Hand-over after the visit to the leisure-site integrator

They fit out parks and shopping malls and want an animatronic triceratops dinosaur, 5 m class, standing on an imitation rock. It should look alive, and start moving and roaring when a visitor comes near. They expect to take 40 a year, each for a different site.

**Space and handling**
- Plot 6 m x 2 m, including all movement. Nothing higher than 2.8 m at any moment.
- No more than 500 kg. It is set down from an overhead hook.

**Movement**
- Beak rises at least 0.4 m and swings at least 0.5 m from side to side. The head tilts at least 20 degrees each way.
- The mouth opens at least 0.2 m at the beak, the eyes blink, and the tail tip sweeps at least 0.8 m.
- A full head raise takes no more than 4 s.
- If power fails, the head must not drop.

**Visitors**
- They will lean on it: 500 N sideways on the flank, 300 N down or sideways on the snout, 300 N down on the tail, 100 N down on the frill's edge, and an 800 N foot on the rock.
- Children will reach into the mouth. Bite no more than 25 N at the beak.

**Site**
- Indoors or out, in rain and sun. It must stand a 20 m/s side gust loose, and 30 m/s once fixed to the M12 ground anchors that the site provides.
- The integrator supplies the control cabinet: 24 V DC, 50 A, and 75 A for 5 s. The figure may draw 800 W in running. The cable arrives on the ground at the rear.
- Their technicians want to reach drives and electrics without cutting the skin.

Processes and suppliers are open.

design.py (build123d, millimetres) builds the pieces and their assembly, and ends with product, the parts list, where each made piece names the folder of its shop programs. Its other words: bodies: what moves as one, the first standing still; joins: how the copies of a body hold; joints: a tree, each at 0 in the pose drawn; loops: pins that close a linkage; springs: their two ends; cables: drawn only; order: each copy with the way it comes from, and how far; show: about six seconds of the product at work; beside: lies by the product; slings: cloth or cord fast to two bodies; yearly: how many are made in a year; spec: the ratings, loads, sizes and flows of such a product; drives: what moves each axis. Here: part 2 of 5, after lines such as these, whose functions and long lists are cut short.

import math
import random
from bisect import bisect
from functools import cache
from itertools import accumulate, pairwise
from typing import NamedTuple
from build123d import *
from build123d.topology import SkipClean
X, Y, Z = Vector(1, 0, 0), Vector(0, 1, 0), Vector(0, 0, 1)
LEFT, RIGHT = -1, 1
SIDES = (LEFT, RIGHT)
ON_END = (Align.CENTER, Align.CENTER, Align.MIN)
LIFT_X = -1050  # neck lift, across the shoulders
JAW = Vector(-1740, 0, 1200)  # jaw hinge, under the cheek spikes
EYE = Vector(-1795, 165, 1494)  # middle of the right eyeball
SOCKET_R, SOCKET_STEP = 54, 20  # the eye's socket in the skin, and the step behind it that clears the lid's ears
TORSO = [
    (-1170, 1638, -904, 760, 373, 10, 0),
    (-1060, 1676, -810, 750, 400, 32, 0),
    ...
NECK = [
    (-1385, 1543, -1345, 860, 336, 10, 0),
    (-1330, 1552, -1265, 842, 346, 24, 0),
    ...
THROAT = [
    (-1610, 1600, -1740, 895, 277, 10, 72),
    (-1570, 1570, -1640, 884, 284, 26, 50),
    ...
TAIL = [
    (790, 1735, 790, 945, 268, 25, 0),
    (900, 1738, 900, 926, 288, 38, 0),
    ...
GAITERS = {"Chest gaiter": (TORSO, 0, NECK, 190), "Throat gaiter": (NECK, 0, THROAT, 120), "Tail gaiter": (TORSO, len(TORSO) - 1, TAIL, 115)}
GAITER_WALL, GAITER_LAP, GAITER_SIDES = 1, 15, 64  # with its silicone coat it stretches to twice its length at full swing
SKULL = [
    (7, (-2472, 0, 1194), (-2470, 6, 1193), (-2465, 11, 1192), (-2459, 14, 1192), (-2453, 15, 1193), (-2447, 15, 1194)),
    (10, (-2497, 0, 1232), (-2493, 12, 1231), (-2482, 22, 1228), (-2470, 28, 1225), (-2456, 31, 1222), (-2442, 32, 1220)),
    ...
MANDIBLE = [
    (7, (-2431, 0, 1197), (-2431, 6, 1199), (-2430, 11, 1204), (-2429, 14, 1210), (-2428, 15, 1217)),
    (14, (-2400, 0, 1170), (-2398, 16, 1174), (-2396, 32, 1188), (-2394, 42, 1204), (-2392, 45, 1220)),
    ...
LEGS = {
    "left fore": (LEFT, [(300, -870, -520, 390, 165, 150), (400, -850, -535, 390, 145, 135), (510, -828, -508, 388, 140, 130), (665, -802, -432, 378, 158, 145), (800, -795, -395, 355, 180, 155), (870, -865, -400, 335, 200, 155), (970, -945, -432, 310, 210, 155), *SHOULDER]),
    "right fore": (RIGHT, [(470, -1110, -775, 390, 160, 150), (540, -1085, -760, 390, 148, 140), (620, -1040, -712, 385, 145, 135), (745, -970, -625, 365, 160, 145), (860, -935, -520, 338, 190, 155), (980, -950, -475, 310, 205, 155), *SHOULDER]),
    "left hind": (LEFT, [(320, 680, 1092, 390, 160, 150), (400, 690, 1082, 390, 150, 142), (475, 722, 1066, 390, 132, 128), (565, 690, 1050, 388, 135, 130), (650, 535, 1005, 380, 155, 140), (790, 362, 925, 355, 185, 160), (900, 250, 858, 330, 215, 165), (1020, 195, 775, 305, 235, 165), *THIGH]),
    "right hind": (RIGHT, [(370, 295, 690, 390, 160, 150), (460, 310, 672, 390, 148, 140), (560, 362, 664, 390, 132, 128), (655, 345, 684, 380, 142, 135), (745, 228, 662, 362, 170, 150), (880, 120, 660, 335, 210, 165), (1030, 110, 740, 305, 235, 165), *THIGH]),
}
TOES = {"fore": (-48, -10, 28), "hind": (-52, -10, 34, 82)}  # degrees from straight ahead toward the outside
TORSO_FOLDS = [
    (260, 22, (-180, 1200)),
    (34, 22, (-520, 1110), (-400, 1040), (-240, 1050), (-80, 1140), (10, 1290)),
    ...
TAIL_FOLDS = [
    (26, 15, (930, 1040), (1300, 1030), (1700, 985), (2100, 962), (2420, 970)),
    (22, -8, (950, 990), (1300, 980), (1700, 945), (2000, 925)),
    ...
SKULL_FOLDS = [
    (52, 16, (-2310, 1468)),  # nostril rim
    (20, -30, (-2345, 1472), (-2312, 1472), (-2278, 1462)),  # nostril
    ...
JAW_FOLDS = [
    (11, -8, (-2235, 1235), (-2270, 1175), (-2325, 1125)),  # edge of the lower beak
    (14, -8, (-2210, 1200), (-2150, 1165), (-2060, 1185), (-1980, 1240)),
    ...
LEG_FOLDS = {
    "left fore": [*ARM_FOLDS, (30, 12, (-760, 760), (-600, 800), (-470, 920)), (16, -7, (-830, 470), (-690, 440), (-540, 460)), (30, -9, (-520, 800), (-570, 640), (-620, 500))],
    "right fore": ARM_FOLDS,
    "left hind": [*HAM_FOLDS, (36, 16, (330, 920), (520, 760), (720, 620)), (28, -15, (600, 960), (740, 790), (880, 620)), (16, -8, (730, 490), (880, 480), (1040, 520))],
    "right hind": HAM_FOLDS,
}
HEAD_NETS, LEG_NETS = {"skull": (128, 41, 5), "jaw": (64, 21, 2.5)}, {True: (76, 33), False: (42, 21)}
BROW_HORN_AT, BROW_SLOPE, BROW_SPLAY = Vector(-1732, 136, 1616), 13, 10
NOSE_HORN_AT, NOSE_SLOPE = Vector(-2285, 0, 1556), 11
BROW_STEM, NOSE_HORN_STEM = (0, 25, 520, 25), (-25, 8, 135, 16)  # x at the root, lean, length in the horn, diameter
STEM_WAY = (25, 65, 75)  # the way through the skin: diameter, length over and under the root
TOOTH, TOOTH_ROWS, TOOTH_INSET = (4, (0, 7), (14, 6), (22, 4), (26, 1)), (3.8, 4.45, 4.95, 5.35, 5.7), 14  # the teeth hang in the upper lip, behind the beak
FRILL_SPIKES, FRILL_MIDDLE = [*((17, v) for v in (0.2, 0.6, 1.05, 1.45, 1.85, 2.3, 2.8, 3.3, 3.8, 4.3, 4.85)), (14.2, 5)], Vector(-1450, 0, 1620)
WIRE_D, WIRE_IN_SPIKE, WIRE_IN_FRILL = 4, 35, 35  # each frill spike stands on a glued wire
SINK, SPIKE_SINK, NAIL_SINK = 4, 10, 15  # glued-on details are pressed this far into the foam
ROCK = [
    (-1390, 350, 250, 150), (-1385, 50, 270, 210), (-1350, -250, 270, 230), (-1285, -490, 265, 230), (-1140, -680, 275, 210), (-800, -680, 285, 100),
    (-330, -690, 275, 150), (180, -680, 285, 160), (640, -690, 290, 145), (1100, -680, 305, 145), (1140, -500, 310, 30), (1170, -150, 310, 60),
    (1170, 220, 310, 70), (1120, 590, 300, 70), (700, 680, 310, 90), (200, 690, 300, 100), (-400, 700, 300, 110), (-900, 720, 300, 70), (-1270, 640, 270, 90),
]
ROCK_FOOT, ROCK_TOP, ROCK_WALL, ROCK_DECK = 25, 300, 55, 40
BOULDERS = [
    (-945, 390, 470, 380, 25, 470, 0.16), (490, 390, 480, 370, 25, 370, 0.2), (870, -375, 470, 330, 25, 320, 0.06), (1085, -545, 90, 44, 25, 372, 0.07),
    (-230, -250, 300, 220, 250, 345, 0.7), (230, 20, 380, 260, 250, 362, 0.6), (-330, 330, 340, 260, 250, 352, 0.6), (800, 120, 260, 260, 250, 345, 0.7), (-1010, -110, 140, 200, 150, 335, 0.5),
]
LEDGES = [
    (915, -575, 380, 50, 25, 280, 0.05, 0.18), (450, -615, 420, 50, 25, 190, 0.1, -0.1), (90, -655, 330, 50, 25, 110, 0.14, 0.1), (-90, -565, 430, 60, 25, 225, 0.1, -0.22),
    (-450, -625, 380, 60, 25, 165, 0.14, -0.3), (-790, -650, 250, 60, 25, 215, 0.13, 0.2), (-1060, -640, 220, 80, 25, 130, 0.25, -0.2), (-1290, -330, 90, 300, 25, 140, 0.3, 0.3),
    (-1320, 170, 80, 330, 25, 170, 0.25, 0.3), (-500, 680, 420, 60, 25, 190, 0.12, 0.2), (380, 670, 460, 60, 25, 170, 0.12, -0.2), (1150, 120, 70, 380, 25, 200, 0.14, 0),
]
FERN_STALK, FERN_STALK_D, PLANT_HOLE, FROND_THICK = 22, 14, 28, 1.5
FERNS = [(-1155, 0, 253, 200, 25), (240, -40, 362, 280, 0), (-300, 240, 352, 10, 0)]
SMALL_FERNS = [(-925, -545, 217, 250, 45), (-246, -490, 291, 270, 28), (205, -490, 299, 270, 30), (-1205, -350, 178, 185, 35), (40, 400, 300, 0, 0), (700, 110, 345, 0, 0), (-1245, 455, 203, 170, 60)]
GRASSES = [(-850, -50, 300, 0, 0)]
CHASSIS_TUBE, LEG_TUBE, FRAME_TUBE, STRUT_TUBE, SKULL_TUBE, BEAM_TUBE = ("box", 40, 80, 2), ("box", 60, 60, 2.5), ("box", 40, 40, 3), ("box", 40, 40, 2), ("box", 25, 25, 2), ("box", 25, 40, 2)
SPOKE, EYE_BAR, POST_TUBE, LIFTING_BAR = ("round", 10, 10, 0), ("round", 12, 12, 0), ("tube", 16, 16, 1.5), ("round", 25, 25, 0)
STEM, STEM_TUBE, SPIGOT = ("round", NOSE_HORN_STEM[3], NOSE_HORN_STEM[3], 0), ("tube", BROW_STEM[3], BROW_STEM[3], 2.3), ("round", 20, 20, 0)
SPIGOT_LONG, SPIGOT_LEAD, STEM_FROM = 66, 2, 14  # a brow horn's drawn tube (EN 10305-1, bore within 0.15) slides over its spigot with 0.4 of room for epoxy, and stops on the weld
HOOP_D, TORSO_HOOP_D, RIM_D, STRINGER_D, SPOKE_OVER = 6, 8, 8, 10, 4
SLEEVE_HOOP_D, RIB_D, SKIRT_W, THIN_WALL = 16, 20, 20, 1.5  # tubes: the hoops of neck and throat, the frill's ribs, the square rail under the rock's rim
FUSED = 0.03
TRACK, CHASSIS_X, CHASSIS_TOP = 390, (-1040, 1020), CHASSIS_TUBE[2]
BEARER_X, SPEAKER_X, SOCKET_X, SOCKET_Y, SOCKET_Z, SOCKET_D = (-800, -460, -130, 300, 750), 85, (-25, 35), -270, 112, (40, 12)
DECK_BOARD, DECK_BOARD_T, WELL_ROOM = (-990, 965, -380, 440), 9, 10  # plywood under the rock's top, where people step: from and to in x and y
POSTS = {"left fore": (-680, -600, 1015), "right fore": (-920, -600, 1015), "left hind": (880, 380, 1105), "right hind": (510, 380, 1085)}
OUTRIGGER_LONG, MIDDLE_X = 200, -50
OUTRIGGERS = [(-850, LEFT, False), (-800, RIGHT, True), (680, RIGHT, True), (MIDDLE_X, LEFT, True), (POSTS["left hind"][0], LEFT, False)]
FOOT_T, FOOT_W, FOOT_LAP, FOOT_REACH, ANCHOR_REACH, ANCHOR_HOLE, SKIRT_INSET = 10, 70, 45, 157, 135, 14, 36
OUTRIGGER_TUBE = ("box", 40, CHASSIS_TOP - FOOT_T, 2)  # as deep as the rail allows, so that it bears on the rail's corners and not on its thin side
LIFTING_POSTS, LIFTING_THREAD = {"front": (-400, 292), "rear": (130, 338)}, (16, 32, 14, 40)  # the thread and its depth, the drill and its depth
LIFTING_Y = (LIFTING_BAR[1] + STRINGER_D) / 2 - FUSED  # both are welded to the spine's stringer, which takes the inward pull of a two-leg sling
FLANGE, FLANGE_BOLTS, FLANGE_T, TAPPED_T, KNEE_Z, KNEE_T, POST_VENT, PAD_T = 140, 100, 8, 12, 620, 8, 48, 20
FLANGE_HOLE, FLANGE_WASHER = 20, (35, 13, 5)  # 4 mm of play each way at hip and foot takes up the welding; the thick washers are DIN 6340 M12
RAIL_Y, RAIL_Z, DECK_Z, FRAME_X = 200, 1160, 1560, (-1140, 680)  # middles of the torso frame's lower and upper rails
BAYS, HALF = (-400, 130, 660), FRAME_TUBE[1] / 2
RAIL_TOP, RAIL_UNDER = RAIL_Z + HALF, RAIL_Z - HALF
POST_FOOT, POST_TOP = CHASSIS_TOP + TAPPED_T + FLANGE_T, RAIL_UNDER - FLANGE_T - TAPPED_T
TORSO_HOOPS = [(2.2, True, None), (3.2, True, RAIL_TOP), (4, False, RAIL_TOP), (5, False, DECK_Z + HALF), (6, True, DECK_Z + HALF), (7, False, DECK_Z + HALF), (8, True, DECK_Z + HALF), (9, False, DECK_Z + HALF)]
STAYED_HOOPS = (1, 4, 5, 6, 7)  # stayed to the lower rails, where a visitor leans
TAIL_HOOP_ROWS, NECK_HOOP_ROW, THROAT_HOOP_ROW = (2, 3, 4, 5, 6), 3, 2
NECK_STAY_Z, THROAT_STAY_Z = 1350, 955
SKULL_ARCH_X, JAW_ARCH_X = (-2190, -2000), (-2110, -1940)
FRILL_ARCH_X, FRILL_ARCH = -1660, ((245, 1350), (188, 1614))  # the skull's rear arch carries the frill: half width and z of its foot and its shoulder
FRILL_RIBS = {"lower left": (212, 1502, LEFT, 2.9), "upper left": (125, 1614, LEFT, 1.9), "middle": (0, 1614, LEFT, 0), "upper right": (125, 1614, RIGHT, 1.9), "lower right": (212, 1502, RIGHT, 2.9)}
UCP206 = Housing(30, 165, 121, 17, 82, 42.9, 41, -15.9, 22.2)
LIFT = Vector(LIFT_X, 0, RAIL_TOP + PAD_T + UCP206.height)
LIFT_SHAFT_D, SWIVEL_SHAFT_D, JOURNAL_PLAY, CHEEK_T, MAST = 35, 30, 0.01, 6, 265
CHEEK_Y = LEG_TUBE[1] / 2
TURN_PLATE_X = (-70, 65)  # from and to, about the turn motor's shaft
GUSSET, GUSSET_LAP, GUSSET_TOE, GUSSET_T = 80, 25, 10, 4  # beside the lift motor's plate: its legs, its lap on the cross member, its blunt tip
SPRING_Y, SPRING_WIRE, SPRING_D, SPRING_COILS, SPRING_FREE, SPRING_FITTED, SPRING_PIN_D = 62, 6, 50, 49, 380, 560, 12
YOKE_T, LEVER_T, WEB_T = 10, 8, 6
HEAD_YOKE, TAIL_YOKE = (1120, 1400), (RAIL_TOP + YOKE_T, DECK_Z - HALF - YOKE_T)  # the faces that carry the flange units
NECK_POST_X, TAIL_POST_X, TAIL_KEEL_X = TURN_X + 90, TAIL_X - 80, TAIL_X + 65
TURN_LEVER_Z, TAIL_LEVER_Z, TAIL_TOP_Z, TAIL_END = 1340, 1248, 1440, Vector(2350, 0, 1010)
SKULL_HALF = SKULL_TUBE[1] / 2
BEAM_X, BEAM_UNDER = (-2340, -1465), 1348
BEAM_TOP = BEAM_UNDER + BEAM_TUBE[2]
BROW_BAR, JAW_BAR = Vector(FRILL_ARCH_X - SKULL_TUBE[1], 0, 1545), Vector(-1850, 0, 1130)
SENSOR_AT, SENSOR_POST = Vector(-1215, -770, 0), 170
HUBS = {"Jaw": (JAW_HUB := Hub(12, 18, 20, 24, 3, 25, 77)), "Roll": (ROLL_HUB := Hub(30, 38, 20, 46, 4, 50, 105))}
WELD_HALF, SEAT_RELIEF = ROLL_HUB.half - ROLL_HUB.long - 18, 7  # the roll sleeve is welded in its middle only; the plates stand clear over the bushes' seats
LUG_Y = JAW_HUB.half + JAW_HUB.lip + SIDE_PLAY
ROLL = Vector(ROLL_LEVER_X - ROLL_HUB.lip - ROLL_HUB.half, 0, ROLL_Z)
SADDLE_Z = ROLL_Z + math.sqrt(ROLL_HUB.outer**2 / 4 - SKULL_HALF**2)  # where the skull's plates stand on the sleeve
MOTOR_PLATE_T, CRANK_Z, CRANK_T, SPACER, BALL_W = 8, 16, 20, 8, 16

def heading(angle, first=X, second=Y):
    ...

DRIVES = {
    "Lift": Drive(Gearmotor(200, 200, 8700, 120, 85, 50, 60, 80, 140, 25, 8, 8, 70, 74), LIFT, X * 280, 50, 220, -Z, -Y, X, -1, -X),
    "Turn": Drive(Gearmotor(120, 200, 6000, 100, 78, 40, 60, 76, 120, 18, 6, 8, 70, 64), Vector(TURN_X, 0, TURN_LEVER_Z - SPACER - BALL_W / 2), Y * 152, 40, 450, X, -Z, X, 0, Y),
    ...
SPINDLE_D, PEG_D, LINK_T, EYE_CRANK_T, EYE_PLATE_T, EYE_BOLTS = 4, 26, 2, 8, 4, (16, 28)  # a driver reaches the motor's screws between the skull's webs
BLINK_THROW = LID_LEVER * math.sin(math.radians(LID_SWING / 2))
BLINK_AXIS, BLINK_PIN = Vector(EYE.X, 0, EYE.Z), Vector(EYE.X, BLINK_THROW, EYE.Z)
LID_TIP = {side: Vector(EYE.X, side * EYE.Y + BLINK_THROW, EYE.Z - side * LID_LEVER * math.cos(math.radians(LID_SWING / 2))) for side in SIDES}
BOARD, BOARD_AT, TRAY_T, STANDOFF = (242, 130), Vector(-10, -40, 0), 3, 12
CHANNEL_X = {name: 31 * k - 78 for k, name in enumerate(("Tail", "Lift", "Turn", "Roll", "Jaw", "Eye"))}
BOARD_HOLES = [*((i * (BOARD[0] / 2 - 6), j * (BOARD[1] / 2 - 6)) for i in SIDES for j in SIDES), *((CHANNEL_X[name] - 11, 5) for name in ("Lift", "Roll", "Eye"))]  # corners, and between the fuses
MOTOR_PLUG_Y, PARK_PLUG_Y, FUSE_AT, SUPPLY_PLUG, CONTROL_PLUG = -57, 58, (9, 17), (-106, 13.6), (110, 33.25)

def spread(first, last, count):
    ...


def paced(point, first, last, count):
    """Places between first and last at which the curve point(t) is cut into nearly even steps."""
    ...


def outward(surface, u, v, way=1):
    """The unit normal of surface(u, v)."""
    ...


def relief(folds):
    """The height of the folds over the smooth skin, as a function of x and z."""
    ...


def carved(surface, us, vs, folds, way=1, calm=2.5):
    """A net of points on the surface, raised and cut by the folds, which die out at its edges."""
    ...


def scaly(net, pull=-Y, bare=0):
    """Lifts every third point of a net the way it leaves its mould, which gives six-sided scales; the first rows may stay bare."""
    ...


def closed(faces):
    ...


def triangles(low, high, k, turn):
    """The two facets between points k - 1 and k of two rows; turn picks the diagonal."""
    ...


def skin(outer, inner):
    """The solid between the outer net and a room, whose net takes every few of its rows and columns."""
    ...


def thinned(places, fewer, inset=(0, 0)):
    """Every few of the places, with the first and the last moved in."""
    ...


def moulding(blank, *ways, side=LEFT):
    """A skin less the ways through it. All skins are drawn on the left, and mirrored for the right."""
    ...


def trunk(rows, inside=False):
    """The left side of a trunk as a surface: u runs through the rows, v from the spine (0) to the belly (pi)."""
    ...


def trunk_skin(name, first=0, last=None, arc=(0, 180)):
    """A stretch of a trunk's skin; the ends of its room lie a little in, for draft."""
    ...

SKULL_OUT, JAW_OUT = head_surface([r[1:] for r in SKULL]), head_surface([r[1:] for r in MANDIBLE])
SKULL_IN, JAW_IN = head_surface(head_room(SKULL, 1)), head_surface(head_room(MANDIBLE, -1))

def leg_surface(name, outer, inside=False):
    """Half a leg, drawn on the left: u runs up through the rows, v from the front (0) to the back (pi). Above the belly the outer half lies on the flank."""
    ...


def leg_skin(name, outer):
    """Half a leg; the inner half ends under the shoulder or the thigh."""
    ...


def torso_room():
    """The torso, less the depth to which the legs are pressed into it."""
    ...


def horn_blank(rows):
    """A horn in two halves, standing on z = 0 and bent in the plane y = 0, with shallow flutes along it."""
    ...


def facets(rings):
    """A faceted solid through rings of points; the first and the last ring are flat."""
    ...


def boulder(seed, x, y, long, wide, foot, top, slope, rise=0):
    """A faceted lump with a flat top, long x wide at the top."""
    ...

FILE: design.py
@cache
def gaiter_plane(name):
    """The plane of a lip; its normal points out along the sleeve."""
    rows, row, *_ = GAITERS[name]
    top, bottom = (Vector(trunk(rows)(row, v)) for v in (0, math.pi))
    return Plane((top + bottom) / 2, x_dir=top - bottom, z_dir=(top - bottom).cross(Y) * (-1 if row else 1))


def gaiter_ring(name, level, off):
    """The skin's section at a level over the lip's plane, grown by off; at the sides it lies on the scales."""
    lip, _, sleeve, _ = GAITERS[name]
    rows, plane, points = sleeve if level > 0 else lip, gaiter_plane(name), []
    surface = trunk(rows)
    for v in spread(0, 2 * math.pi, GAITER_SIDES + 1)[1:]:
        line = [Vector(surface(u, v)) for u in spread(0, len(rows) - 1, 4 * len(rows))]
        point = plane.to_local_coords(crossing(line, plane.z_dir, plane.origin.dot(plane.z_dir) + level)[0])
        points.append(point + Vector(point.X, point.Y).normalized() * (off + 2 * math.sin(v) ** 2 - 0.3))
    return points


def gaiter_levels(name):
    """It laps over the lip, spans the gap, and laps onto the sleeve."""
    long = GAITERS[name][3]
    return -GAITER_LAP, -1, long - GAITER_LAP, long


def make_gaiter(name):
    """A band that is wrapped round the joint, glued along both laps and sewn shut underneath. The seam isn't drawn"""
    outer, inner = ([gaiter_ring(name, level, off) for level in gaiter_levels(name)] for off in (GAITER_WALL, 0))
    strips = [*pairwise(outer), *pairwise(inner), (outer[0], inner[0]), (outer[-1], inner[-1])]
    return moulding(closed([face for low, high in strips for k in range(GAITER_SIDES) for face in triangles(low, high, k, k)]))


def make_tail_skin(side):
    return moulding(trunk_skin("tail"), side=side)


@cache
def head_skin(name):
    out, room, rows, folds, way = (SKULL_OUT, SKULL_IN, SKULL, SKULL_FOLDS, 1) if name == "skull" else (JAW_OUT, JAW_IN, MANDIBLE, JAW_FOLDS, -1)
    (along, across, beak), last, lip = HEAD_NETS[name], len(rows) - 1, len(rows[0]) - 2
    us, vs = paced(lambda u: out(u, 2), 0, last, along), spread(0, lip, across)
    return skin(scaly(carved(out, us, vs, folds, way), bare=bisect(us, beak)), [[room(u, v) for v in thinned(vs, 2 * lip + 1)] for u in thinned(us, along // 3)])


def stem_way(root, way):
    d, over, under = STEM_WAY
    return Solid.make_cylinder(d / 2, over + under, Plane(root - way * under, z_dir=way))


def eye_socket():
    eye = Vector(EYE.X, -EYE.Y, EYE.Z)
    with BuildPart() as part:
        with BuildSketch(Plane(eye, x_dir=Z, z_dir=-X)):
            with BuildLine():
                brim = math.sqrt(SOCKET_R**2 - SOCKET_STEP**2)
                RadiusArc((0, -SOCKET_R), (-brim, -SOCKET_STEP), SOCKET_R)
                Polyline((-brim, -SOCKET_STEP), (-SOCKET_R - 5, 3 - SOCKET_STEP), (-SOCKET_R - 12, 60), (0, 60), (0, -SOCKET_R))
            make_face()
        revolve(axis=Axis(eye, Y))
    return part.part


def make_skull_skin(side, drilled=True):
    """Beak, snout, cheek and frill, with the eye's socket and the nose stem's way. The brow stem's way and the holes of the spikes' wires are drilled."""
    holes = [stem_way(*horn_stem(LEFT)), *(Solid.make_cylinder(WIRE_D / 2, WIRE_IN_FRILL + SPIKE_SINK, seat.offset(-WIRE_IN_FRILL)) for seat in frill_seats(LEFT))]
    return moulding(head_skin("skull"), eye_socket(), stem_way(*NOSE_STEM), *holes * drilled, side=side)


def make_jaw_skin(side):
    return moulding(head_skin("jaw"), side=side)


def make_leg_skin(name, outer):
    return moulding(leg_skin(name, outer), *[torso_room()] * (not outer), side=LEGS[name][0])


def make_horn(rows, stem_x, lean, grip, d):
    way = Vector(-math.sin(math.radians(lean)), 0, math.cos(math.radians(lean)))
    with BuildPart() as part:
        add(horn_blank(rows))
        add(Solid.make_cylinder(d / 2, grip + 15, Plane(X * stem_x - way * 10, z_dir=way)), mode=Mode.SUBTRACT)
    return part.part


def make_spike(flatter, *profile, wired=False):
    """A blunt cone with a lens for its section, on z = 0."""
    with BuildPart() as part:
        with BuildSketch(Plane.XZ.offset(-flatter)):
            add(Face(Wire.make_polygon([(0, 0), *((half + flatter, z) for z, half in profile), (0, profile[-1][0])])))
        revolve(axis=Axis((0, flatter, 0), Z))
        split(bisect_by=Plane.XZ)
        mirror(about=Plane.XZ)
        if wired:
            Cylinder(WIRE_D / 2, WIRE_IN_SPIKE, align=ON_END, mode=Mode.SUBTRACT)
    return part.part


def rock_inward(x, y):
    return (Vector(max(-700, min(600, x)), 0) - Vector(x, y)).normalized()


def rock_rings():
    """Foot, ledge, brow and top of the rock; the facets between the listed points are broken at random."""
    dice, rings = random.Random(7), [[] for _ in range(6)]
    for a, b in pairwise(ROCK + ROCK[:1]):
        steps = max(1, round(math.dist(a[:2], b[:2]) / 150))
        for s in range(steps):
            x, y, brow, inset = (p + (q - p) * s / steps for p, q in zip(a, b))
            inward = rock_inward(x, y)
            ledge, step = dice.uniform(0.3, 0.62), dice.uniform(0.15, 0.45)
            levels = [(0, ROCK_FOOT), (0.1 * inset + 3, 60 + dice.uniform(0, 25)), (0.3 * inset + 6, brow * ledge + 25), ((0.3 + step) * inset + 12, brow * ledge + 45), (inset + 16, min(brow, ROCK_TOP - 4) - dice.uniform(0, 22)), (inset + 50 + dice.uniform(0, 25), ROCK_TOP)]
            rough = dice.uniform(-14, 14)
            for ring, (depth, z) in zip(rings, levels):
                ring.append((round(x + inward.X * (depth + rough)), round(y + inward.Y * (depth + rough)), round(z)))
    return rings


def taper(x, y, long, wide, z0, z1, draft):
    """An upright block, long x wide at its top, that widens downward."""
    return Solid.make_loft([Wire.make_polygon([(x + i * (long / 2 + grow), y + j * (wide / 2 + grow), z) for i, j in ((-1, -1), (1, -1), (1, 1), (-1, 1))]) for z, grow in ((z0, draft), (z1, 0))], True)


def planted(spots):
    return [Plane((x, y, z), x_dir=heading(lean, heading(way), -Z), z_dir=heading(lean, Z, heading(way))) for x, y, z, way, lean in spots]


def make_rock(drilled=True):
    """A shell over the chassis, cored out under its two high lumps, with a well for each leg's flange, arches in front of the sockets and the speaker, a notch over each outrigger and a hole for each plant."""
    room = [[(x + (way := rock_inward(x, y) * (wall + share * inset)).X, y + way.Y, z) for x, y, _, inset in ROCK] for wall, share, z in ((ROCK_WALL, 0.3, 0), (ROCK_WALL, 1.05, ROCK_TOP - ROCK_WALL), (2 * ROCK_WALL, 1.05, ROCK_TOP - ROCK_DECK))]
    cores = [boulder(seed, x, y, long - 2 * ROCK_DECK, wide - 2 * ROCK_DECK, 0, top - ROCK_DECK, 0.06) for seed, (x, y, long, wide, _, top, _) in enumerate(BOULDERS[:2])]
    wells = [taper(POSTS[name][0], side * TRACK, FLANGE + WELL_ROOM, FLANGE + WELL_ROOM, 200, rows[0][0] + 10, 12) for name, (side, rows) in LEGS.items()]
    arches = [taper(CHASSIS_X[1] + 130, SOCKET_Y, 260, 190, 0, SOCKET_Z + 50, 12), taper(SPEAKER_X, TRACK + 230, 250, 360, 0, 226, 12)]
    arches += [taper(x, side * (TRACK + HALF + OUTRIGGER_LONG / 2), 2 * HALF + 8, OUTRIGGER_LONG + 8, 0, CHASSIS_TOP + 4, 3) for x, side, _ in OUTRIGGERS]
    with BuildPart() as part:
        add(facets(rock_rings()))
        add([boulder(seed, *lump) for seed, lump in enumerate(BOULDERS + LEDGES)])
        add([facets(room), *cores, *wells, *arches], mode=Mode.SUBTRACT)
        if drilled:
            with Locations(*(plane.offset(-PLANT_HOLE) for plane in planted(FERNS + SMALL_FERNS + GRASSES))):
                Cylinder(FERN_STALK_D / 2, 2 * PLANT_HOLE, align=ON_END, mode=Mode.SUBTRACT)
    return part.part


def make_fern(length, fronds, width, droop, seed):
    """Bought plastic plant: toothed fronds that arch out of one stalk."""
    dice, leaves = random.Random(seed), []
    with BuildPart() as part:
        with Locations((0, 0, -FERN_STALK)):
            Cylinder(FERN_STALK_D / 2, FERN_STALK + 16, align=ON_END)
        for k in range(fronds):
            long, rise, net = length * dice.uniform(0.75, 1), math.radians((84, 40, 62, 76, 32, 54)[k % 6] + dice.uniform(-3, 3)), []
            at, teeth, under = Vector(3, 0, 4), 9 if width > 12 else 3, heading(math.degrees(rise) - droop / 2 - 90, X, Z) * FROND_THICK
            for i in range(2 * teeth + 1):
                share = i / (2 * teeth)
                angle = rise - math.radians(droop) * share**1.5
                half = 0.6 + width * math.sin(math.pi * max(0, share - 0.12) ** 0.75 / 0.92) * (1 if i % 2 or teeth < 9 else 0.25)
                net.append([at - Y * half, at + Y * half, at + Y * half + under, at - Y * half + under])
                at += Vector(math.cos(angle), 0, math.sin(angle)) * long / (2 * teeth) * (1 if teeth < 9 else 0.4 if i % 2 else 1.6)
            leaves.append(Solid.make_loft([Wire.make_polygon(ring) for ring in net], True).rotate(Axis.Z, 360 * k / fronds))
        add(leaves)
    return part.part


def on_skin(surface, x, z, rows, folds, reach=math.pi):
    """The point of a left skin that lies at x and z, and its normal."""
    u, v = min(((u, v) for u in spread(0, rows - 1, 24) for v in spread(0.05, reach - 0.05, 14)), key=lambda s: math.dist(surface(*s)[::2], (x, z)))
    for step in (0.3 * 0.6**k for k in range(12)):
        u, v = min(((u + i * step, v + j * step * 0.6) for i in (-1, 0, 1) for j in (-1, 0, 1)), key=lambda s: math.dist(surface(*s)[::2], (x, z)))
    normal = outward(surface, u, v)
    return Vector(surface(u, v)) + normal * relief(folds)(x, z), normal


def stuck(point, normal, along, side, sink=SINK):
    """The place of a detail on the left skin, or on its mirror image."""
    flip = lambda v: Vector(v.X, -side * v.Y, v.Z)
    return Plane(flip(point - normal * sink), x_dir=flip(along - normal * along.dot(normal)), z_dir=flip(normal)).location


@cache
def frill_seats(*sides):
    """The planes on which the spikes stand; each carries on the frill's surface."""
    seats = []
    for side in sides:
        for u, v in FRILL_SPIKES:
            edge, normal = Vector(SKULL_OUT(u, v)), outward(SKULL_OUT, u, v)
            along = (Vector(SKULL_OUT(u, v + 0.01) if u == len(SKULL) - 1 else SKULL_OUT(u - 0.01, v)) - edge).normalized()
            way = normal.cross(along) + (edge - FRILL_MIDDLE).normalized() * 0.8
            seats.append(Plane(stuck(edge - normal * SPIKE_SINK, (way - normal * way.dot(normal)).normalized(), along, side, SPIKE_SINK)))
    return seats


def tooth_places():
    return [stuck(Vector(SKULL_OUT(u, 5)) + Y * TOOTH_INSET, -Z, Vector(SKULL_OUT(u + 0.1, 5)) - Vector(SKULL_OUT(u, 5)), side, SPIKE_SINK) for side in SIDES for u in TOOTH_ROWS]


def nail_places(name):
    side, rows = LEGS[name]
    places = []
    for toe in TOES[name.split()[1]]:
        surface, v = leg_surface(name, toe > 0), math.radians(abs(toe))
        u = 50 / (rows[1][0] - rows[0][0])
        normal = outward(surface, u, v, 1 if toe > 0 else -1)
        places.append(stuck(Vector(surface(u, v)), normal, Z.cross(normal), side, NAIL_SINK))
    return places


def scattered(spots):
    """Places of scutes or warts on both sides, from rows of (skin, x, z, slope of the long axis)."""
    skins = {"torso": (trunk(TORSO), TORSO, TORSO_FOLDS), "tail": (trunk(TAIL), TAIL, TAIL_FOLDS)}
    places = []
    for side in SIDES:
        for on, x, z, slope in spots:
            name = leg_name(side, on)
            surface, rows, folds = skins.get(on) or (leg_surface(name, True), LEGS[name][1], LEG_FOLDS[name])
            places.append(stuck(*on_skin(surface, x, z, len(rows), folds), heading(slope, X, Z), side))
    return places


def leg_name(side, end):
    return ("left " if side == LEFT else "right ") + end


def horn_place(side):
    return Pos(BROW_HORN_AT.X, side * BROW_HORN_AT.Y, BROW_HORN_AT.Z) * Rot(0, -BROW_SLOPE, 0) * Rot(-side * BROW_SPLAY, 0, 0)


def stem_line(place, stem_x, lean):
    """Where a horn's stem enters it, and the way it points."""
    plane = Plane(place * Pos(stem_x, 0, 0) * Rot(0, -lean, 0))
    return plane.origin, plane.z_dir


def horn_stem(side):
    return stem_line(horn_place(side), *BROW_STEM[:2])


NOSE_PLACE = Pos(NOSE_HORN_AT) * Rot(0, -NOSE_SLOPE, 0)
NOSE_STEM = stem_line(NOSE_PLACE, *NOSE_HORN_STEM[:2])


# ================================================================ sawn pieces
class Sawn(NamedTuple):
    """A length of stock along x; start and end are the mitre and bevel of its cuts."""

    section: tuple
    length: float
    start: tuple
    end: tuple
    places: list


def sawn(section, *runs, cuts=(None, None), up=None):
    """Equal members from point to point. cuts: the normals of the first run's ends, where they aren't square."""
    planes = []
    for a, b in runs:
        way = (Vector(b) - Vector(a)).normalized()
        top = up or (Z if abs(way.Z) < 0.999 else X)
        planes.append(Plane(a, x_dir=way, z_dir=top - way * top.dot(way)))
    first = planes[0]
    ends = [tuple(round(-math.degrees(math.atan(n.dot(side) / n.dot(first.x_dir))), 3) for side in (first.y_dir, first.z_dir)) if n else (0, 0) for n in cuts]
    return Sawn(section, round((Vector(runs[0][1]) - Vector(runs[0][0])).length, 2), *ends, [plane.location for plane in planes])


def make_sawn(name):
    (kind, wide, high, wall), length, start, end, _ = SAWN[name]
    with BuildPart() as part:
        with BuildSketch(Plane.YZ.offset(-2 * high)):
            if kind == "box":
                RectangleRounded(wide, high, 1.5 * wall)
                RectangleRounded(wide - 2 * wall, high - 2 * wall, 0.5 * wall, mode=Mode.SUBTRACT)
            else:
                Circle(wide / 2)
                if wall:
                    Circle(wide / 2 - wall, mode=Mode.SUBTRACT)
        extrude(amount=length + 4 * high)
        for x, angles, keep in ((0, start, Keep.TOP), (length, end, Keep.BOTTOM)):
            split(bisect_by=Plane((x, 0, 0), z_dir=(1, *(-math.tan(math.radians(a)) for a in angles))), keep=keep)
    return part.part


def make_lifting_post(name):
    thread_d, thread_deep, drill, deep = LIFTING_THREAD
    with BuildPart() as part:
        add(make_sawn(name))
        for d, depth in ((thread_d, thread_deep), (drill, deep)):
            with BuildSketch(Plane.YZ.offset(SAWN[name].length)):
                Circle(d / 2)
            extrude(amount=-depth, mode=Mode.SUBTRACT)
    return part.part


def make_horn_spigot():
    with BuildPart() as part:
        add(make_sawn("Horn spigot"))
        chamfer(part.faces().sort_by(Axis.X)[-1].edges(), SPIGOT_LEAD)
    return part.part


def across(xs, half, z):
    return [((x, -half, z), (x, half, z)) for x in xs]


def post_line(name):
    """The middle line of a leg's upper post, from the knee plate to the hip."""
    side, (foot, hip, _) = LEGS[name][0], POSTS[name]
    return Vector(foot, side * TRACK, KNEE_Z + KNEE_T), Vector(hip, side * RAIL_Y, POST_TOP)


SPINE = (Vector(TAIL_KEEL_X + HALF, 0, TAIL_LEVER_Z + 50), TAIL_END)
SPINE_WAY = (SPINE[1] - SPINE[0]).normalized()
STUD_Y, STUD_TOP = TRACK - 5, ROCK_TOP - ROCK_DECK - DECK_BOARD_T - SKULL_TUBE[2] + 1
SAWN = {
    "Chassis rail": sawn(CHASSIS_TUBE, *(((CHASSIS_X[0] - HALF, s * TRACK, CHASSIS_TOP / 2), (CHASSIS_X[1] + HALF, s * TRACK, CHASSIS_TOP / 2)) for s in SIDES)),
    # under the four legs, in the middle, and at both ends
    "Chassis cross": sawn(STRUT_TUBE, *across([*(post[0] for post in POSTS.values()), MIDDLE_X, *CHASSIS_X], TRACK - HALF, CHASSIS_TOP - HALF)),
    "Outrigger": sawn(OUTRIGGER_TUBE, *([(x, side * (TRACK + HALF + y), (FOOT_T + CHASSIS_TOP) / 2) for y in (0, OUTRIGGER_LONG)] for x, side, _ in OUTRIGGERS)),
    "Rock bearer": sawn(SKULL_TUBE, *across(BEARER_X, STUD_Y + SKULL_HALF, STUD_TOP + SKULL_HALF)),
    "Rock stud": sawn(SKULL_TUBE, *(((x, s * STUD_Y, CHASSIS_TOP), (x, s * STUD_Y, STUD_TOP)) for s in SIDES for x in BEARER_X)),
    "Shin post": sawn(LEG_TUBE, *(((POSTS[n][0], LEGS[n][0] * TRACK, POST_FOOT), (POSTS[n][0], LEGS[n][0] * TRACK, KNEE_Z)) for n in LEGS)),
    **{f"{n.capitalize()} post": sawn(LEG_TUBE, post_line(n), cuts=(Z, Z)) for n in LEGS},
    "Lower rail": sawn(FRAME_TUBE, *(((FRAME_X[0], s * RAIL_Y, RAIL_Z), (FRAME_X[1], s * RAIL_Y, RAIL_Z)) for s in SIDES)),
    "Upper rail": sawn(STRUT_TUBE, *(((BAYS[0] - HALF, s * RAIL_Y, DECK_Z), (FRAME_X[1], s * RAIL_Y, DECK_Z)) for s in SIDES)),
    # lower cross members 1-5, the upper rear one 6, uprights 7-12
    "Frame strut": sawn(STRUT_TUBE, *across((*BAYS, POSTS["left fore"][1], POSTS["left hind"][1]), RAIL_Y - HALF, RAIL_Z), *across(BAYS[2:], RAIL_Y - HALF, DECK_Z), *(((x, s * RAIL_Y, RAIL_TOP), (x, s * RAIL_Y, DECK_Z - HALF)) for s in SIDES for x in BAYS)),
    "Lifting cross": sawn(FRAME_TUBE, *across(BAYS[:2], RAIL_Y - HALF, DECK_Z)),
    "Frame brace": sawn(SKULL_TUBE, *(((BAYS[1] + k * 65, s * RAIL_Y, RAIL_TOP), (BAYS[1] + k * 465, s * RAIL_Y, DECK_Z - HALF)) for s in SIDES for k in (-1, 1)), cuts=(Z, Z)),
    **{f"Lifting post {end}": sawn(LIFTING_BAR, [(x, LIFTING_Y, DECK_Z + HALF + z) for z in (0, long)]) for end, (x, long) in LIFTING_POSTS.items()},
    "Tail post": sawn(FRAME_TUBE, ((TAIL_POST_X, 0, TAIL_YOKE[0]), (TAIL_POST_X, 0, TAIL_YOKE[1]))),
    "Neck post": sawn(LEG_TUBE, ((NECK_POST_X, 0, HEAD_YOKE[0]), (NECK_POST_X, 0, HEAD_YOKE[1]))),
    "Skull beam": sawn(BEAM_TUBE, [(x, 0, (BEAM_UNDER + BEAM_TOP) / 2) for x in BEAM_X]),
    "Skull keel": sawn(SKULL_TUBE, (JAW + Vector(0, 0, 48), JAW + Vector(140, 0, 48))),  # boxes the two webs where they leave the roll sleeve
    "Spike wire": sawn(("round", WIRE_D, WIRE_D, 0), *((seat.offset(-WIRE_IN_FRILL).origin, seat.offset(WIRE_IN_SPIKE).origin) for seat in frill_seats(*SIDES))),
    "Brow bar": sawn(SKULL_TUBE, (BROW_BAR - Y * 204, BROW_BAR + Y * 204)),
    "Eye bar": sawn(EYE_BAR, (BLINK_AXIS - Y * (EYE.Y - 8), BLINK_AXIS + Y * (EYE.Y - 8))),
    "Jaw bar": sawn(SKULL_TUBE, (JAW_BAR - Y * LUG_Y, JAW_BAR + Y * LUG_Y)),
    "Jaw beam": sawn(SKULL_TUBE, ((-2220, 0, JAW_BAR.Z), JAW_BAR - X * SKULL_HALF)),
    "Tail keel": sawn(FRAME_TUBE, ((TAIL_KEEL_X, 0, TAIL_LEVER_Z + LEVER_T), (TAIL_KEEL_X, 0, TAIL_TOP_Z))),
    "Tail spine": sawn(FRAME_TUBE, SPINE, cuts=(X, None)),
    # these lie on the ends of spine and beam, and carry them on into the tips of tail and beak
    "Tail tip tube": sawn(STEM_TUBE, [TAIL_END + SPINE_WAY.cross(Y) * (HALF + STEM_TUBE[1] / 2) + SPINE_WAY * s for s in (-95, 260)]),
    "Skull tip tube": sawn(("tube", RIB_D, RIB_D, THIN_WALL), [(x, 0, BEAM_TOP + RIB_D / 2) for x in (-2275, -2475)]),
    "Sensor post": sawn(POST_TUBE, (SENSOR_AT + Z * 6, SENSOR_AT + Z * (6 + SENSOR_POST))),
}


def down_to(line, z):
    root, way = line
    return root + way * ((z - root.Z) / way.Z)


STEM_FEET = {side: (down_to(horn_stem(side), BROW_BAR.Z + SKULL_HALF), *horn_stem(side)) for side in SIDES}
SAWN["Horn spigot"] = sawn(SPIGOT, *((foot, foot + way * SPIGOT_LONG) for foot, _, way in STEM_FEET.values()), cuts=(Z, None))
SAWN["Horn stem"] = sawn(STEM_TUBE, *((foot + way * STEM_FROM, root + way * BROW_STEM[2]) for foot, root, way in STEM_FEET.values()))
SAWN["Nose stem"] = sawn(STEM, (down_to(NOSE_STEM, BEAM_TOP), NOSE_STEM[0] + NOSE_STEM[1] * NOSE_HORN_STEM[2]), cuts=(Z, None))


# ================================================================ bent pieces
class Bent(NamedTuple):
    """A rod or tube through corner points, bent to one radius; a square tube bends in one plane."""

    d: float
    radius: float
    points: list
    wall: float = 0
    square: bool = False


def make_bent(name):
    d, radius, points, wall, square = BENT[name]
    with BuildPart() as part:
        path = Wire([Edge.make_line(*run) if len(run) == 2 else Edge.make_three_point_arc(*run) for run in bent_runs(points, radius)])
        with BuildSketch(Plane(points[0], x_dir=(points[1] - points[0]).cross(points[2] - points[1]) if square else None, z_dir=points[1] - points[0])):
            if square:
                RectangleRounded(d, d, 1.5 * wall)
                RectangleRounded(d - 2 * wall, d - 2 * wall, 0.5 * wall, mode=Mode.SUBTRACT)
            else:
                Circle(d / 2)
                if wall:
                    Circle(d / 2 - wall, mode=Mode.SUBTRACT)
        sweep(path=path)
    return part.part


def bent_runs(points, radius):
    """Straights (two points) and bends (three) along the corner points."""
    runs, at = [], points[0]
    for before, corner, after in zip(points, points[1:], points[2:]):
        come, go = (corner - before).normalized(), (after - corner).normalized()
        half = math.radians(come.get_angle(go)) / 2
        if half > 0.0001:
            reach = radius * math.tan(half)
            runs += [(at, corner - come * reach), (corner - come * reach, corner + (go - come).normalized() * radius * (1 / math.cos(half) - 1), at := corner + go * reach)]
    return [*runs, (at, points[-1])]


def ring(rows, row, sides, d=HOOP_D):
    """The corners of a hoop that presses lightly into a trunk's room, from beside the belly over the left side and the spine; it has a flat on top."""
    room = trunk([(*r[:5], r[5] + d / 2 - 1.5, 0) for r in rows], True)
    return [Vector(room(row, math.pi - 2 * math.pi * (k + 0.5) / sides)) for k in range(sides)]


def hoop(corners, open_below=False, d=HOOP_D):
    """A hoop whose ends are butt-welded under the belly, or an arch."""
    if open_below:
        return Bent(d, 60, corners[4:-4])
    middle = (corners[0] + corners[-1]) / 2
    return Bent(d, min(60, (corners[0] - corners[-1]).length / 2), [middle - Y * 0.5, *corners, middle + Y * 0.5])


def sleeve_hoop(corners):
    return hoop(corners)._replace(d=SLEEVE_HOOP_D, radius=65, wall=THIN_WALL)


def crossing(corners, along, level):
    """The two points where a hoop passes the level of one coordinate."""
    return [a + (b - a) * ((level - a.dot(along)) / (b - a).dot(along)) for a, b in pairwise(corners + corners[:1]) if (a.dot(along) - level) * (b.dot(along) - level) < 0]


def spoke(corners, along, level, d=HOOP_D, face=1):
    """A straight rod across a hoop, lapped onto its rear face (1) or its front (-1)."""
    normal = (corners[1] - corners[0]).cross(corners[3] - corners[1]).normalized()
    lap = normal * math.copysign((d + SPOKE[1]) / 2 - FUSED, normal.X) * face
    a, b = crossing(corners, along, level)[:2]
    over = (b - a).normalized() * SPOKE_OVER
    return sawn(SPOKE, (a + lap - over, b + lap + over))


def spoke_on(corners, top, slope=0, d=HOOP_D):
    """A level spoke that lies on a member whose top passes the hoop at that height."""
    normal = (corners[1] - corners[0]).cross(corners[3] - corners[1]).normalized()
    normal *= math.copysign((d + SPOKE[1]) / 2, normal.X)
    return spoke(corners, Z, top + normal.X * slope + SPOKE[1] / 2 * math.hypot(1, slope) - normal.Z, d)


def stays(whole, inner):
    """The two ends of a level spoke, from the rails or the cheeks out to the hoop; the way between them stays open."""
    x, y, z = whole.places[0].position
    return sawn(SPOKE, *(((x, side * inner, z), (x, side * abs(y), z))[::-side] for side in SIDES))


def lapped(a, b, way, out, d, hoop_d=HOOP_D):
    """The middle of a rod of diameter d that runs along way over the outside of a hoop's straight a to b."""
    normal = (b - a).cross(way).normalized()
    return (a + b) / 2 + normal * math.copysign((hoop_d + d) / 2 - FUSED, normal.dot(out))


def stringer(rings, flat, hoop_d=HOOP_D):
    """A rod over the same flat of each hoop; it is straight where it crosses one."""
    middles, points = [(r[flat - 1] + r[flat]) / 2 for r in rings], []
    for k, corners in enumerate(rings):
        way = (middles[min(k + 1, len(rings) - 1)] - middles[max(k - 1, 0)]).normalized()
        at = lapped(corners[flat - 1], corners[flat], way, middles[k] - (corners[0] + corners[len(corners) // 2]) / 2, STRINGER_D, hoop_d)
        points += [at - way * 25, at + way * 25]
    return Bent(STRINGER_D, 60, points)


def room_point(room, rows, x, v):
    """The point of the head's or jaw's room at x, on the line v."""
    low, high = 2, len(rows) - 2
    for _ in range(24):
        low, high = (u, high) if room(u := (low + high) / 2, v)[0] < x else (low, u)
    return Vector(x, *room(low, v)[1:])


def arch(room, rows, x, vs):
    left = [room_point(room, rows, x, v) for v in vs]
    return [*left[::-1], *(Vector(p.X, -p.Y, p.Z) for p in left)]


def room_edge(room, rows, x, z):
    """Half the width of the head's or jaw's room at x and z."""
    line = [room_point(room, rows, x, v) for v in spread(0, len(rows[0]) - 2, 16)]
    return round(abs(crossing(line, Z, z)[0].Y))


def frill_point(u, v, side):
    x, y, z = SKULL_IN(u, v)
    return Vector(x, -side * y, z)


def frill_rib(y, z, side, v):
    """A tube that stands square on the rear face of the skull's rear arch, welded all round, and runs out along the back of the frill."""
    root = Vector(FRILL_ARCH_X + SKULL_HALF, side * y, z)
    return Bent(RIB_D, 4 * RIB_D, [root, root + X * 4 * RIB_D, *(frill_point(u, v, side) for u in (14, 15, 16.2))], THIN_WALL)


def frill_rim():
    """A rod that ties the ribs' tips; it is straight where it crosses one, and follows the frill's hollow beside the middle."""
    ribs = [frill_rib(*rib).points for rib in FRILL_RIBS.values()]
    spots = [(rib[-1] + (rib[-2] - rib[-1]).normalized() * 40, rib[-1]) for rib in ribs]
    for k, side in ((3, RIGHT), (2, LEFT)):
        spots.insert(k, (frill_point(16.1, 1, side),) * 2)
    points = []
    for k, (a, b) in enumerate(spots):
        way = (spots[min(k + 1, len(spots) - 1)][0] - spots[max(k - 1, 0)][0]).normalized()
        points += [a] if a == b else [lapped(a, b, way, LIFT - a, RIM_D, RIB_D) + way * s * 25 for s in SIDES]
    return Bent(RIM_D, 30, points)


def skirt_rail(first, last):
    """Half the rail under the rock's rim, from the middle of one side of its outline to the middle of another."""
    line = [Vector(x, y, FOOT_T + SKIRT_W / 2) + rock_inward(x, y) * SKIRT_INSET for x, y, *_ in (ROCK * 2)[first : last + 2]]
    return Bent(SKIRT_W, 4 * SKIRT_W, [(line[0] + line[1]) / 2, *line[1:-1], (line[-2] + line[-1]) / 2], THIN_WALL, True)


TORSO_RINGS = [ring(TORSO, row, 24, TORSO_HOOP_D) for row, _, _ in TORSO_HOOPS]
TAIL_RINGS = [ring(TAIL, row, 12) for row in TAIL_HOOP_ROWS]
NECK_RING, THROAT_RING = ring(NECK, NECK_HOOP_ROW, 20, SLEEVE_HOOP_D), ring(THROAT, THROAT_HOOP_ROW, 20, SLEEVE_HOOP_D)
SKULL_ARCHES = [arch(SKULL_IN, SKULL, x, (0.5, 1.5, 2.4, 3.3, last)) for x, last in zip(SKULL_ARCH_X, (3.75, 4.3))]
JAW_ARCHES = [arch(JAW_IN, MANDIBLE, x, (0.5, 1.4, 2.2, last)) for x, last in zip(JAW_ARCH_X, (3.4, 3))]

BENT = {
    **{f"Torso hoop {k + 1}": hoop(corners, TORSO_HOOPS[k][1], TORSO_HOOP_D) for k, corners in enumerate(TORSO_RINGS)},
    **{f"Tail hoop {k + 1}": hoop(corners) for k, corners in enumerate(TAIL_RINGS)},
    **{f"Skull arch {k + 1}": Bent(HOOP_D, 20, corners) for k, corners in enumerate(SKULL_ARCHES)},
    "Skull arch 3": Bent(SKULL_TUBE[1], 3 * SKULL_TUBE[1], [Vector(FRILL_ARCH_X, side * y, z) for side in SIDES for y, z in FRILL_ARCH[::-side]], SKULL_TUBE[3], True),
    **{f"Jaw arch {k + 1}": Bent(HOOP_D, 20, corners) for k, corners in enumerate(JAW_ARCHES)},
    "Neck hoop": sleeve_hoop(NECK_RING),
    "Throat hoop": sleeve_hoop(THROAT_RING),
    "Skirt rail left": skirt_rail(0, 11),
    "Skirt rail right": skirt_rail(11, len(ROCK)),
    **{f"Stringer {name}": stringer(TORSO_RINGS, flat, TORSO_HOOP_D) for name, flat in (("left", 6), ("upper left", 9), ("spine", 12), ("upper right", 15), ("right", 18))},
    **{f"Tail stringer {name}": stringer(TAIL_RINGS, flat) for name, flat in (("left", 3), ("top", 6), ("right", 9))},
    **{f"Frill rib {name}": frill_rib(*rib) for name, rib in FRILL_RIBS.items()},
    "Frill rim": frill_rim(),
}
SPINE_SLOPE = (SPINE[1].Z - SPINE[0].Z) / (SPINE[1].X - SPINE[0].X)
SAWN |= {f"Torso spoke {k + 1}": spoke_on(corners, TORSO_HOOPS[k][2], d=TORSO_HOOP_D) for k, corners in enumerate(TORSO_RINGS) if k}
SAWN |= {f"Hoop stay {k}": stays(spoke_on(TORSO_RINGS[k - 1], RAIL_TOP, d=TORSO_HOOP_D), RAIL_Y - HALF) for k in STAYED_HOOPS}
SAWN |= {f"Tail spoke {k + 1}": spoke_on(c, SPINE[0].Z + SPINE_SLOPE * (c[0].X - SPINE[0].X) + HALF * math.hypot(1, SPINE_SLOPE), SPINE_SLOPE) for k, c in enumerate(TAIL_RINGS)}
SAWN |= {f"Skull spoke {k + 1}": spoke_on(corners, BEAM_TOP) for k, corners in enumerate(SKULL_ARCHES)}
SAWN |= {f"Jaw spoke {k + 1}": spoke_on(corners, JAW_BAR.Z + SKULL_HALF) for k, corners in enumerate(JAW_ARCHES)}
SAWN["Skull spoke 3"] = sawn(SKULL_TUBE, *across([FRILL_ARCH_X + SKULL_TUBE[1]], FRILL_ARCH[0][0], BEAM_TOP + SKULL_HALF))
SAWN["Throat spoke"] = spoke_on(THROAT_RING, BEAM_TOP, d=SLEEVE_HOOP_D)
SAWN["Throat stay"] = spoke(THROAT_RING, Z, THROAT_STAY_Z, SLEEVE_HOOP_D, -1)  # ties the hoop's bottom to the roll motor's plate
SAWN["Neck stay"] = stays(spoke(NECK_RING, Z, NECK_STAY_Z, SLEEVE_HOOP_D, -1), CHEEK_Y + CHEEK_T)
NECK_SPOKES = [spoke(NECK_RING, Y, side * (CHEEK_Y + CHEEK_T + SPOKE[1] / 2), SLEEVE_HOOP_D) for side in SIDES]
SAWN["Neck spoke"] = NECK_SPOKES[0]._replace(places=[s.places[0] for s in NECK_SPOKES])


# ================================================================ plates
def plate(thick, outline, holes=(), corner=6):
    """A flat piece on z = 0, with round corners and holes (x, y, diameter)."""
    with BuildPart() as part:
        with BuildSketch() as sketch:
            add(Face(Wire.make_polygon([(round(x, 2), round(y, 2)) for x, y in outline])))
            if corner:
                fillet(sketch.vertices(), corner)
            for x, y, d in holes:
                with Locations((x, y)):
                    Circle(d / 2, mode=Mode.SUBTRACT)
        extrude(amount=thick, dir=Z)
    return part.part


def oblong(x0, x1, y0, y1):
    return [(x0, y0), (x1, y0), (x1, y1), (x0, y1)]


def square(pitch, other=None):
    return oblong(-pitch / 2, pitch / 2, -(other or pitch) / 2, (other or pitch) / 2)


def upright(y, origin=Vector()):
    """The place of a plate that is drawn in x and z; its thickness runs from y toward the left."""
    return Plane((origin.X, y, origin.Z), x_dir=X, z_dir=-Y).location


def make_flange(tapped):
    """Leg flange, with four M12 bolts and a vent for the post."""
    return plate(TAPPED_T if tapped else FLANGE_T, square(FLANGE), [(0, 0, POST_VENT), *((x, y, 12 if tapped else FLANGE_HOLE) for x, y in square(FLANGE_BOLTS))], (FLANGE - FLANGE_BOLTS) / 2)


def make_foot(anchored):
    """Lies on the ground under an outrigger's end, and reaches out along x under the skirt rail."""
    return plate(FOOT_T, oblong(-FOOT_LAP, FOOT_REACH, -FOOT_W / 2, FOOT_W / 2), [(ANCHOR_REACH, 0, ANCHOR_HOLE)] * anchored, 20)


def make_deck_board():
    """Exterior plywood, notched for the four leg flanges."""
    x0, x1, y0, y1 = DECK_BOARD
    half = FLANGE / 2 + WELL_ROOM
    (a, b), (_, c), (e, _), (f, g) = ((foot - half, foot + half) for foot, *_ in POSTS.values())
    y = TRACK - half
    return plate(DECK_BOARD_T, [(x0, -y), (x0 + 60, y0), (a, y0), (a, -y), (b, -y), (b, y0), (e, y0), (e, -y), (x1, -y), (x1, y1), (g, y1), (g, y), (f, y), (f, y1), (c, y1), (c, y), (x0, y)], corner=20)


def make_knee_plate():
    return plate(KNEE_T, square(116), [(0, 0, POST_VENT)], 28)


def make_bearing_pad():
    """Tapped M14 for a pillow block UCP206."""
    return plate(PAD_T, square(170, 50), [(s * UCP206.bolts / 2, 0, 14) for s in SIDES])


def make_cheek():
    """Side of the neck: it carries the yoke in front, the rod's pin behind and the springs on its mast."""
    front, tip = NECK_POST_X - LIFT_X - 15, DRIVES["Lift"].tip - LIFT
    outline = [(front, -100), (front + 65, -100), (40, -60), (tip.X + 28, tip.Z - 24), (tip.X + 28, tip.Z + 24), (26, MAST + 28), (-26, MAST + 28), (front + 65, 150), (front, 150)]
    return plate(CHEEK_T, outline, [(0, 0, LIFT_SHAFT_D + 0.3), (tip.X, tip.Z, 12.2), (0, MAST, SPRING_PIN_D + 0.3), (-120, 30, 100), (125, 65, 90), (-10, 150, 84)], 12)


def make_cheek_tie():
    """Joins the cheeks in line with the turn motor's plate, so that both take the turn rod's push."""
    return plate(CHEEK_T, oblong(*TURN_PLATE_X, -CHEEK_Y, CHEEK_Y))


def make_yoke_plate(unit, reach, vent):
    """Carries a flange unit round its origin, and runs along x to the frame."""
    half = unit.length / 2 + 8
    return plate(YOKE_T, oblong(-half, reach, -half, half), [(0, 0, 40), (vent, 0, 20), *((x, y, 11) for x, y in square(unit.bolts))], 12)


def make_swivel_plate(reach, lever=None):
    """Welded on an upright shaft, it reaches along x to the roll axle or the tail; the tail's lower one has the lever."""
    outline, holes = oblong(-30, reach, -30, 30), [(0, 0, SWIVEL_SHAFT_D + 0.3)]
    if lever:
        way, side = lever.normalized(), lever.normalized().cross(Z)
        outline = [(-30, 30), (-30, -30), *((p.X, p.Y) for p in (lever + way * 20 + side * 18, lever + way * 20 - side * 18)), (40, -30), (reach, -30), (reach, 30)]
        holes.append((lever.X, lever.Y, 12.2))
    return plate(LEVER_T, outline, holes, 10)


def make_lever(name):
    """Welded on the turn shaft or the roll axle."""
    long = DRIVES[name].lever.length
    return plate(LEVER_T, [(-30, -30), (30, -30), (long + 20, -18), (long + 20, 18), (30, 30), (-30, 30)], [(0, 0, SWIVEL_SHAFT_D + 0.3), (long, 0, 12.2)], 10)


def make_motor_plate(name):
    """Four bolts for the gear motor, a way for its shaft and a hole for the park switch; the roll motor's plate hangs on the sleeve by a saddle."""
    drive, motor = DRIVES[name], DRIVES[name].motor
    at, hub = drive.face.origin, drive.face.to_local_coords(ROLL)
    outline = {
        "Lift": [(-95, -62), (70, -62), (BAYS[0] + HALF - at.X, 70), (BAYS[0] + HALF - at.X, RAIL_UNDER - at.Z), (130, RAIL_UNDER - at.Z), (90, 75), (-95, 75)],
        "Turn": oblong(*TURN_PLATE_X, -84, at.Y - CHEEK_Y - CHEEK_T),
        "Tail": [(-84, at.X - BAYS[2] + 2), (70, at.X - BAYS[2] + 2), (70, at.X - POSTS["left hind"][1] + 10), (-30, at.X - POSTS["left hind"][1] + 10), (-40, 85), (-84, 60)],
        "Roll": [(-84, -20), (-69, -76), (-14, -101), (55, -52), (hub.X + 36, hub.Y - 45), (hub.X + 36, hub.Y - 12), (hub.X - 45, hub.Y - 12), (-84, 35)],
        "Jaw": [(-68, SADDLE_Z + SEAT_RELIEF - at.Z), (hub.X - WELD_HALF - 10, SADDLE_Z + SEAT_RELIEF - at.Z), (hub.X - WELD_HALF, SADDLE_Z - at.Z), (40, SADDLE_Z - at.Z), (75, 20), (75, BEAM_TOP - 15 - at.Z), (5, BEAM_TOP - 15 - at.Z), (-10, 62), (-68, 30)],
    }[name]
    saddle = [(hub.X, hub.Y, ROLL_HUB.outer)] * (name == "Roll")
    return plate(MOTOR_PLATE_T, outline, [*saddle, (0, 0, motor.shaft + 12), (drive.sensor.X, drive.sensor.Y, 12.5), *((x, y, motor.bolt * 1.1 + 0.2) for x, y in square(motor.bolts))])


def make_lift_gusset():
    """Braces the lift motor's plate to the cross member's front wall, on the side where the rod pulls."""
    return plate(GUSSET_T, [(0, -GUSSET), (GUSSET_TOE, -GUSSET), (GUSSET, 0), (GUSSET, GUSSET_LAP), (0, GUSSET_LAP)], corner=2)


def make_crank(name):
    """Keyed to the motor's shaft (DIN 6885) and held by a set screw; its nose passes the park switch."""
    motor, throw = DRIVES[name].motor, DRIVES[name].throw
    hub = motor.shaft / 2 + 15
    with BuildPart() as part:
        add(plate(CRANK_T, [(-hub, -hub), (15, -hub), (motor.sensor + 9, -13), (motor.sensor + 9, 13), (15, hub), (-hub, hub)], [(0, 0, motor.shaft), (throw, 0, 12)], 8))
        Box(keyway(motor), motor.key, CRANK_T, align=(Align.MIN, Align.CENTER, Align.MIN), mode=Mode.SUBTRACT)
        with BuildSketch(Plane((0, 0, CRANK_T / 2), z_dir=Y)):
            Circle(3)
        extrude(amount=hub, mode=Mode.SUBTRACT)
    return part.part


def keyway(motor):
    return motor.shaft / 2 + {5: 2.3, 6: 2.8, 8: 3.3}[motor.key]


def make_spring_plate():
    return plate(LEVER_T, oblong(-SPRING_Y - 30, SPRING_Y + 30, -25, DECK_Z + 10 - LIFT.Z - MAST), [(s * SPRING_Y, 0, 11) for s in SIDES])


def make_skull_web():
    """Stands on the roll sleeve, and holds the beam, the jaw's sleeve, the eye bar and the brow bar."""
    eye, brow, foot = BLINK_AXIS - JAW, BROW_BAR - JAW, SADDLE_Z - JAW.Z
    toe = ROLL.X - WELD_HALF - JAW.X
    outline = [(-28, -26), (28, -26), (32, foot + SEAT_RELIEF), (toe - 10, foot + SEAT_RELIEF), (toe, foot), (171, foot), (146, 68), (40, 72), (10, 190), (eye.X + 24, 250), (eye.X + 24, brow.Z - 4), (brow.X - SKULL_HALF, brow.Z - 4), (brow.X - SKULL_HALF, brow.Z + 24), (eye.X - 24, brow.Z + 24), (eye.X - 24, 200), (-28, 60)]
    return plate(WEB_T, outline, [(0, 0, JAW_HUB.outer + 0.3), (eye.X, eye.Z, EYE_BAR[1] + 0.3)], 4)


def make_jaw_lug(lever):
    bar, tip = JAW_BAR - JAW, DRIVES["Jaw"].tip - JAW
    outline = [(bar.X - 20, bar.Z + 18), (bar.X - 20, bar.Z - 20), (bar.X + 22, bar.Z - 20), (26, -20), *([(tip.X + 26, tip.Z + 8), (tip.X - 8, tip.Z + 26)] if lever else [(26, 22)]), (-22, 22)]
    return plate(LEVER_T, outline, [(0, 0, JAW_HUB.pin), *([(tip.X, tip.Z, 12.2)] if lever else [])], 8)


def make_eye_plate():
    return plate(EYE_PLATE_T, oblong(-24, 24, BEAM_TOP - EYE.Z, 24), [(0, 0, 14), *((x, y, 4.5) for x, y in square(*EYE_BOLTS))], 3)


def make_eye_crank():
    with BuildPart() as part:
        add(plate(EYE_CRANK_T, oblong(-10, BLINK_THROW + 7, -10, 10), [(0, 0, 6), (BLINK_THROW, 0, SPINDLE_D)], 4))
        with BuildSketch(Plane((0, 0, EYE_CRANK_T / 2), z_dir=Y)):
            Circle(2)
        extrude(amount=10, mode=Mode.SUBTRACT)
    return part.part


def make_eye_link():
    long = (LID_TIP[LEFT] - BLINK_PIN).length
    return plate(LINK_T, oblong(-6, long + 6, -5, 5), [(x, 0, SPINDLE_D + 0.1) for x in (0, long)], 4)


def make_socket_plate():
    """Takes the motion socket and the sensor's socket."""
    return plate(3, oblong(-75, 75, 30 - SOCKET_Z, 32), [(x, 0, d + 0.3) for x, d in zip(SOCKET_X, SOCKET_D)])


def make_speaker_plate():
    return plate(KNEE_T, square(110, 220), [*((s * 35, s * 95, 8) for s in SIDES), *((0, s * 42, 70) for s in SIDES)], 10)


def make_tray():
    return plate(TRAY_T, oblong(BAYS[0] - 10 - BOARD_AT.X, BAYS[1] + 10 - BOARD_AT.X, -75, 75), [(-250, 0, 70), *((-x, y, 4.2) for x, y in BOARD_HOLES)])


def make_board():
    """The small holes take the pegs of the blade fuse holders."""
    return plate(1.6, square(*BOARD), [*((x, y, 3.2) for x, y in BOARD_HOLES), *((x + FUSE_AT[0] - 1.25, FUSE_AT[1] - 6.4, 2.4) for x in CHANNEL_X.values())], 0)
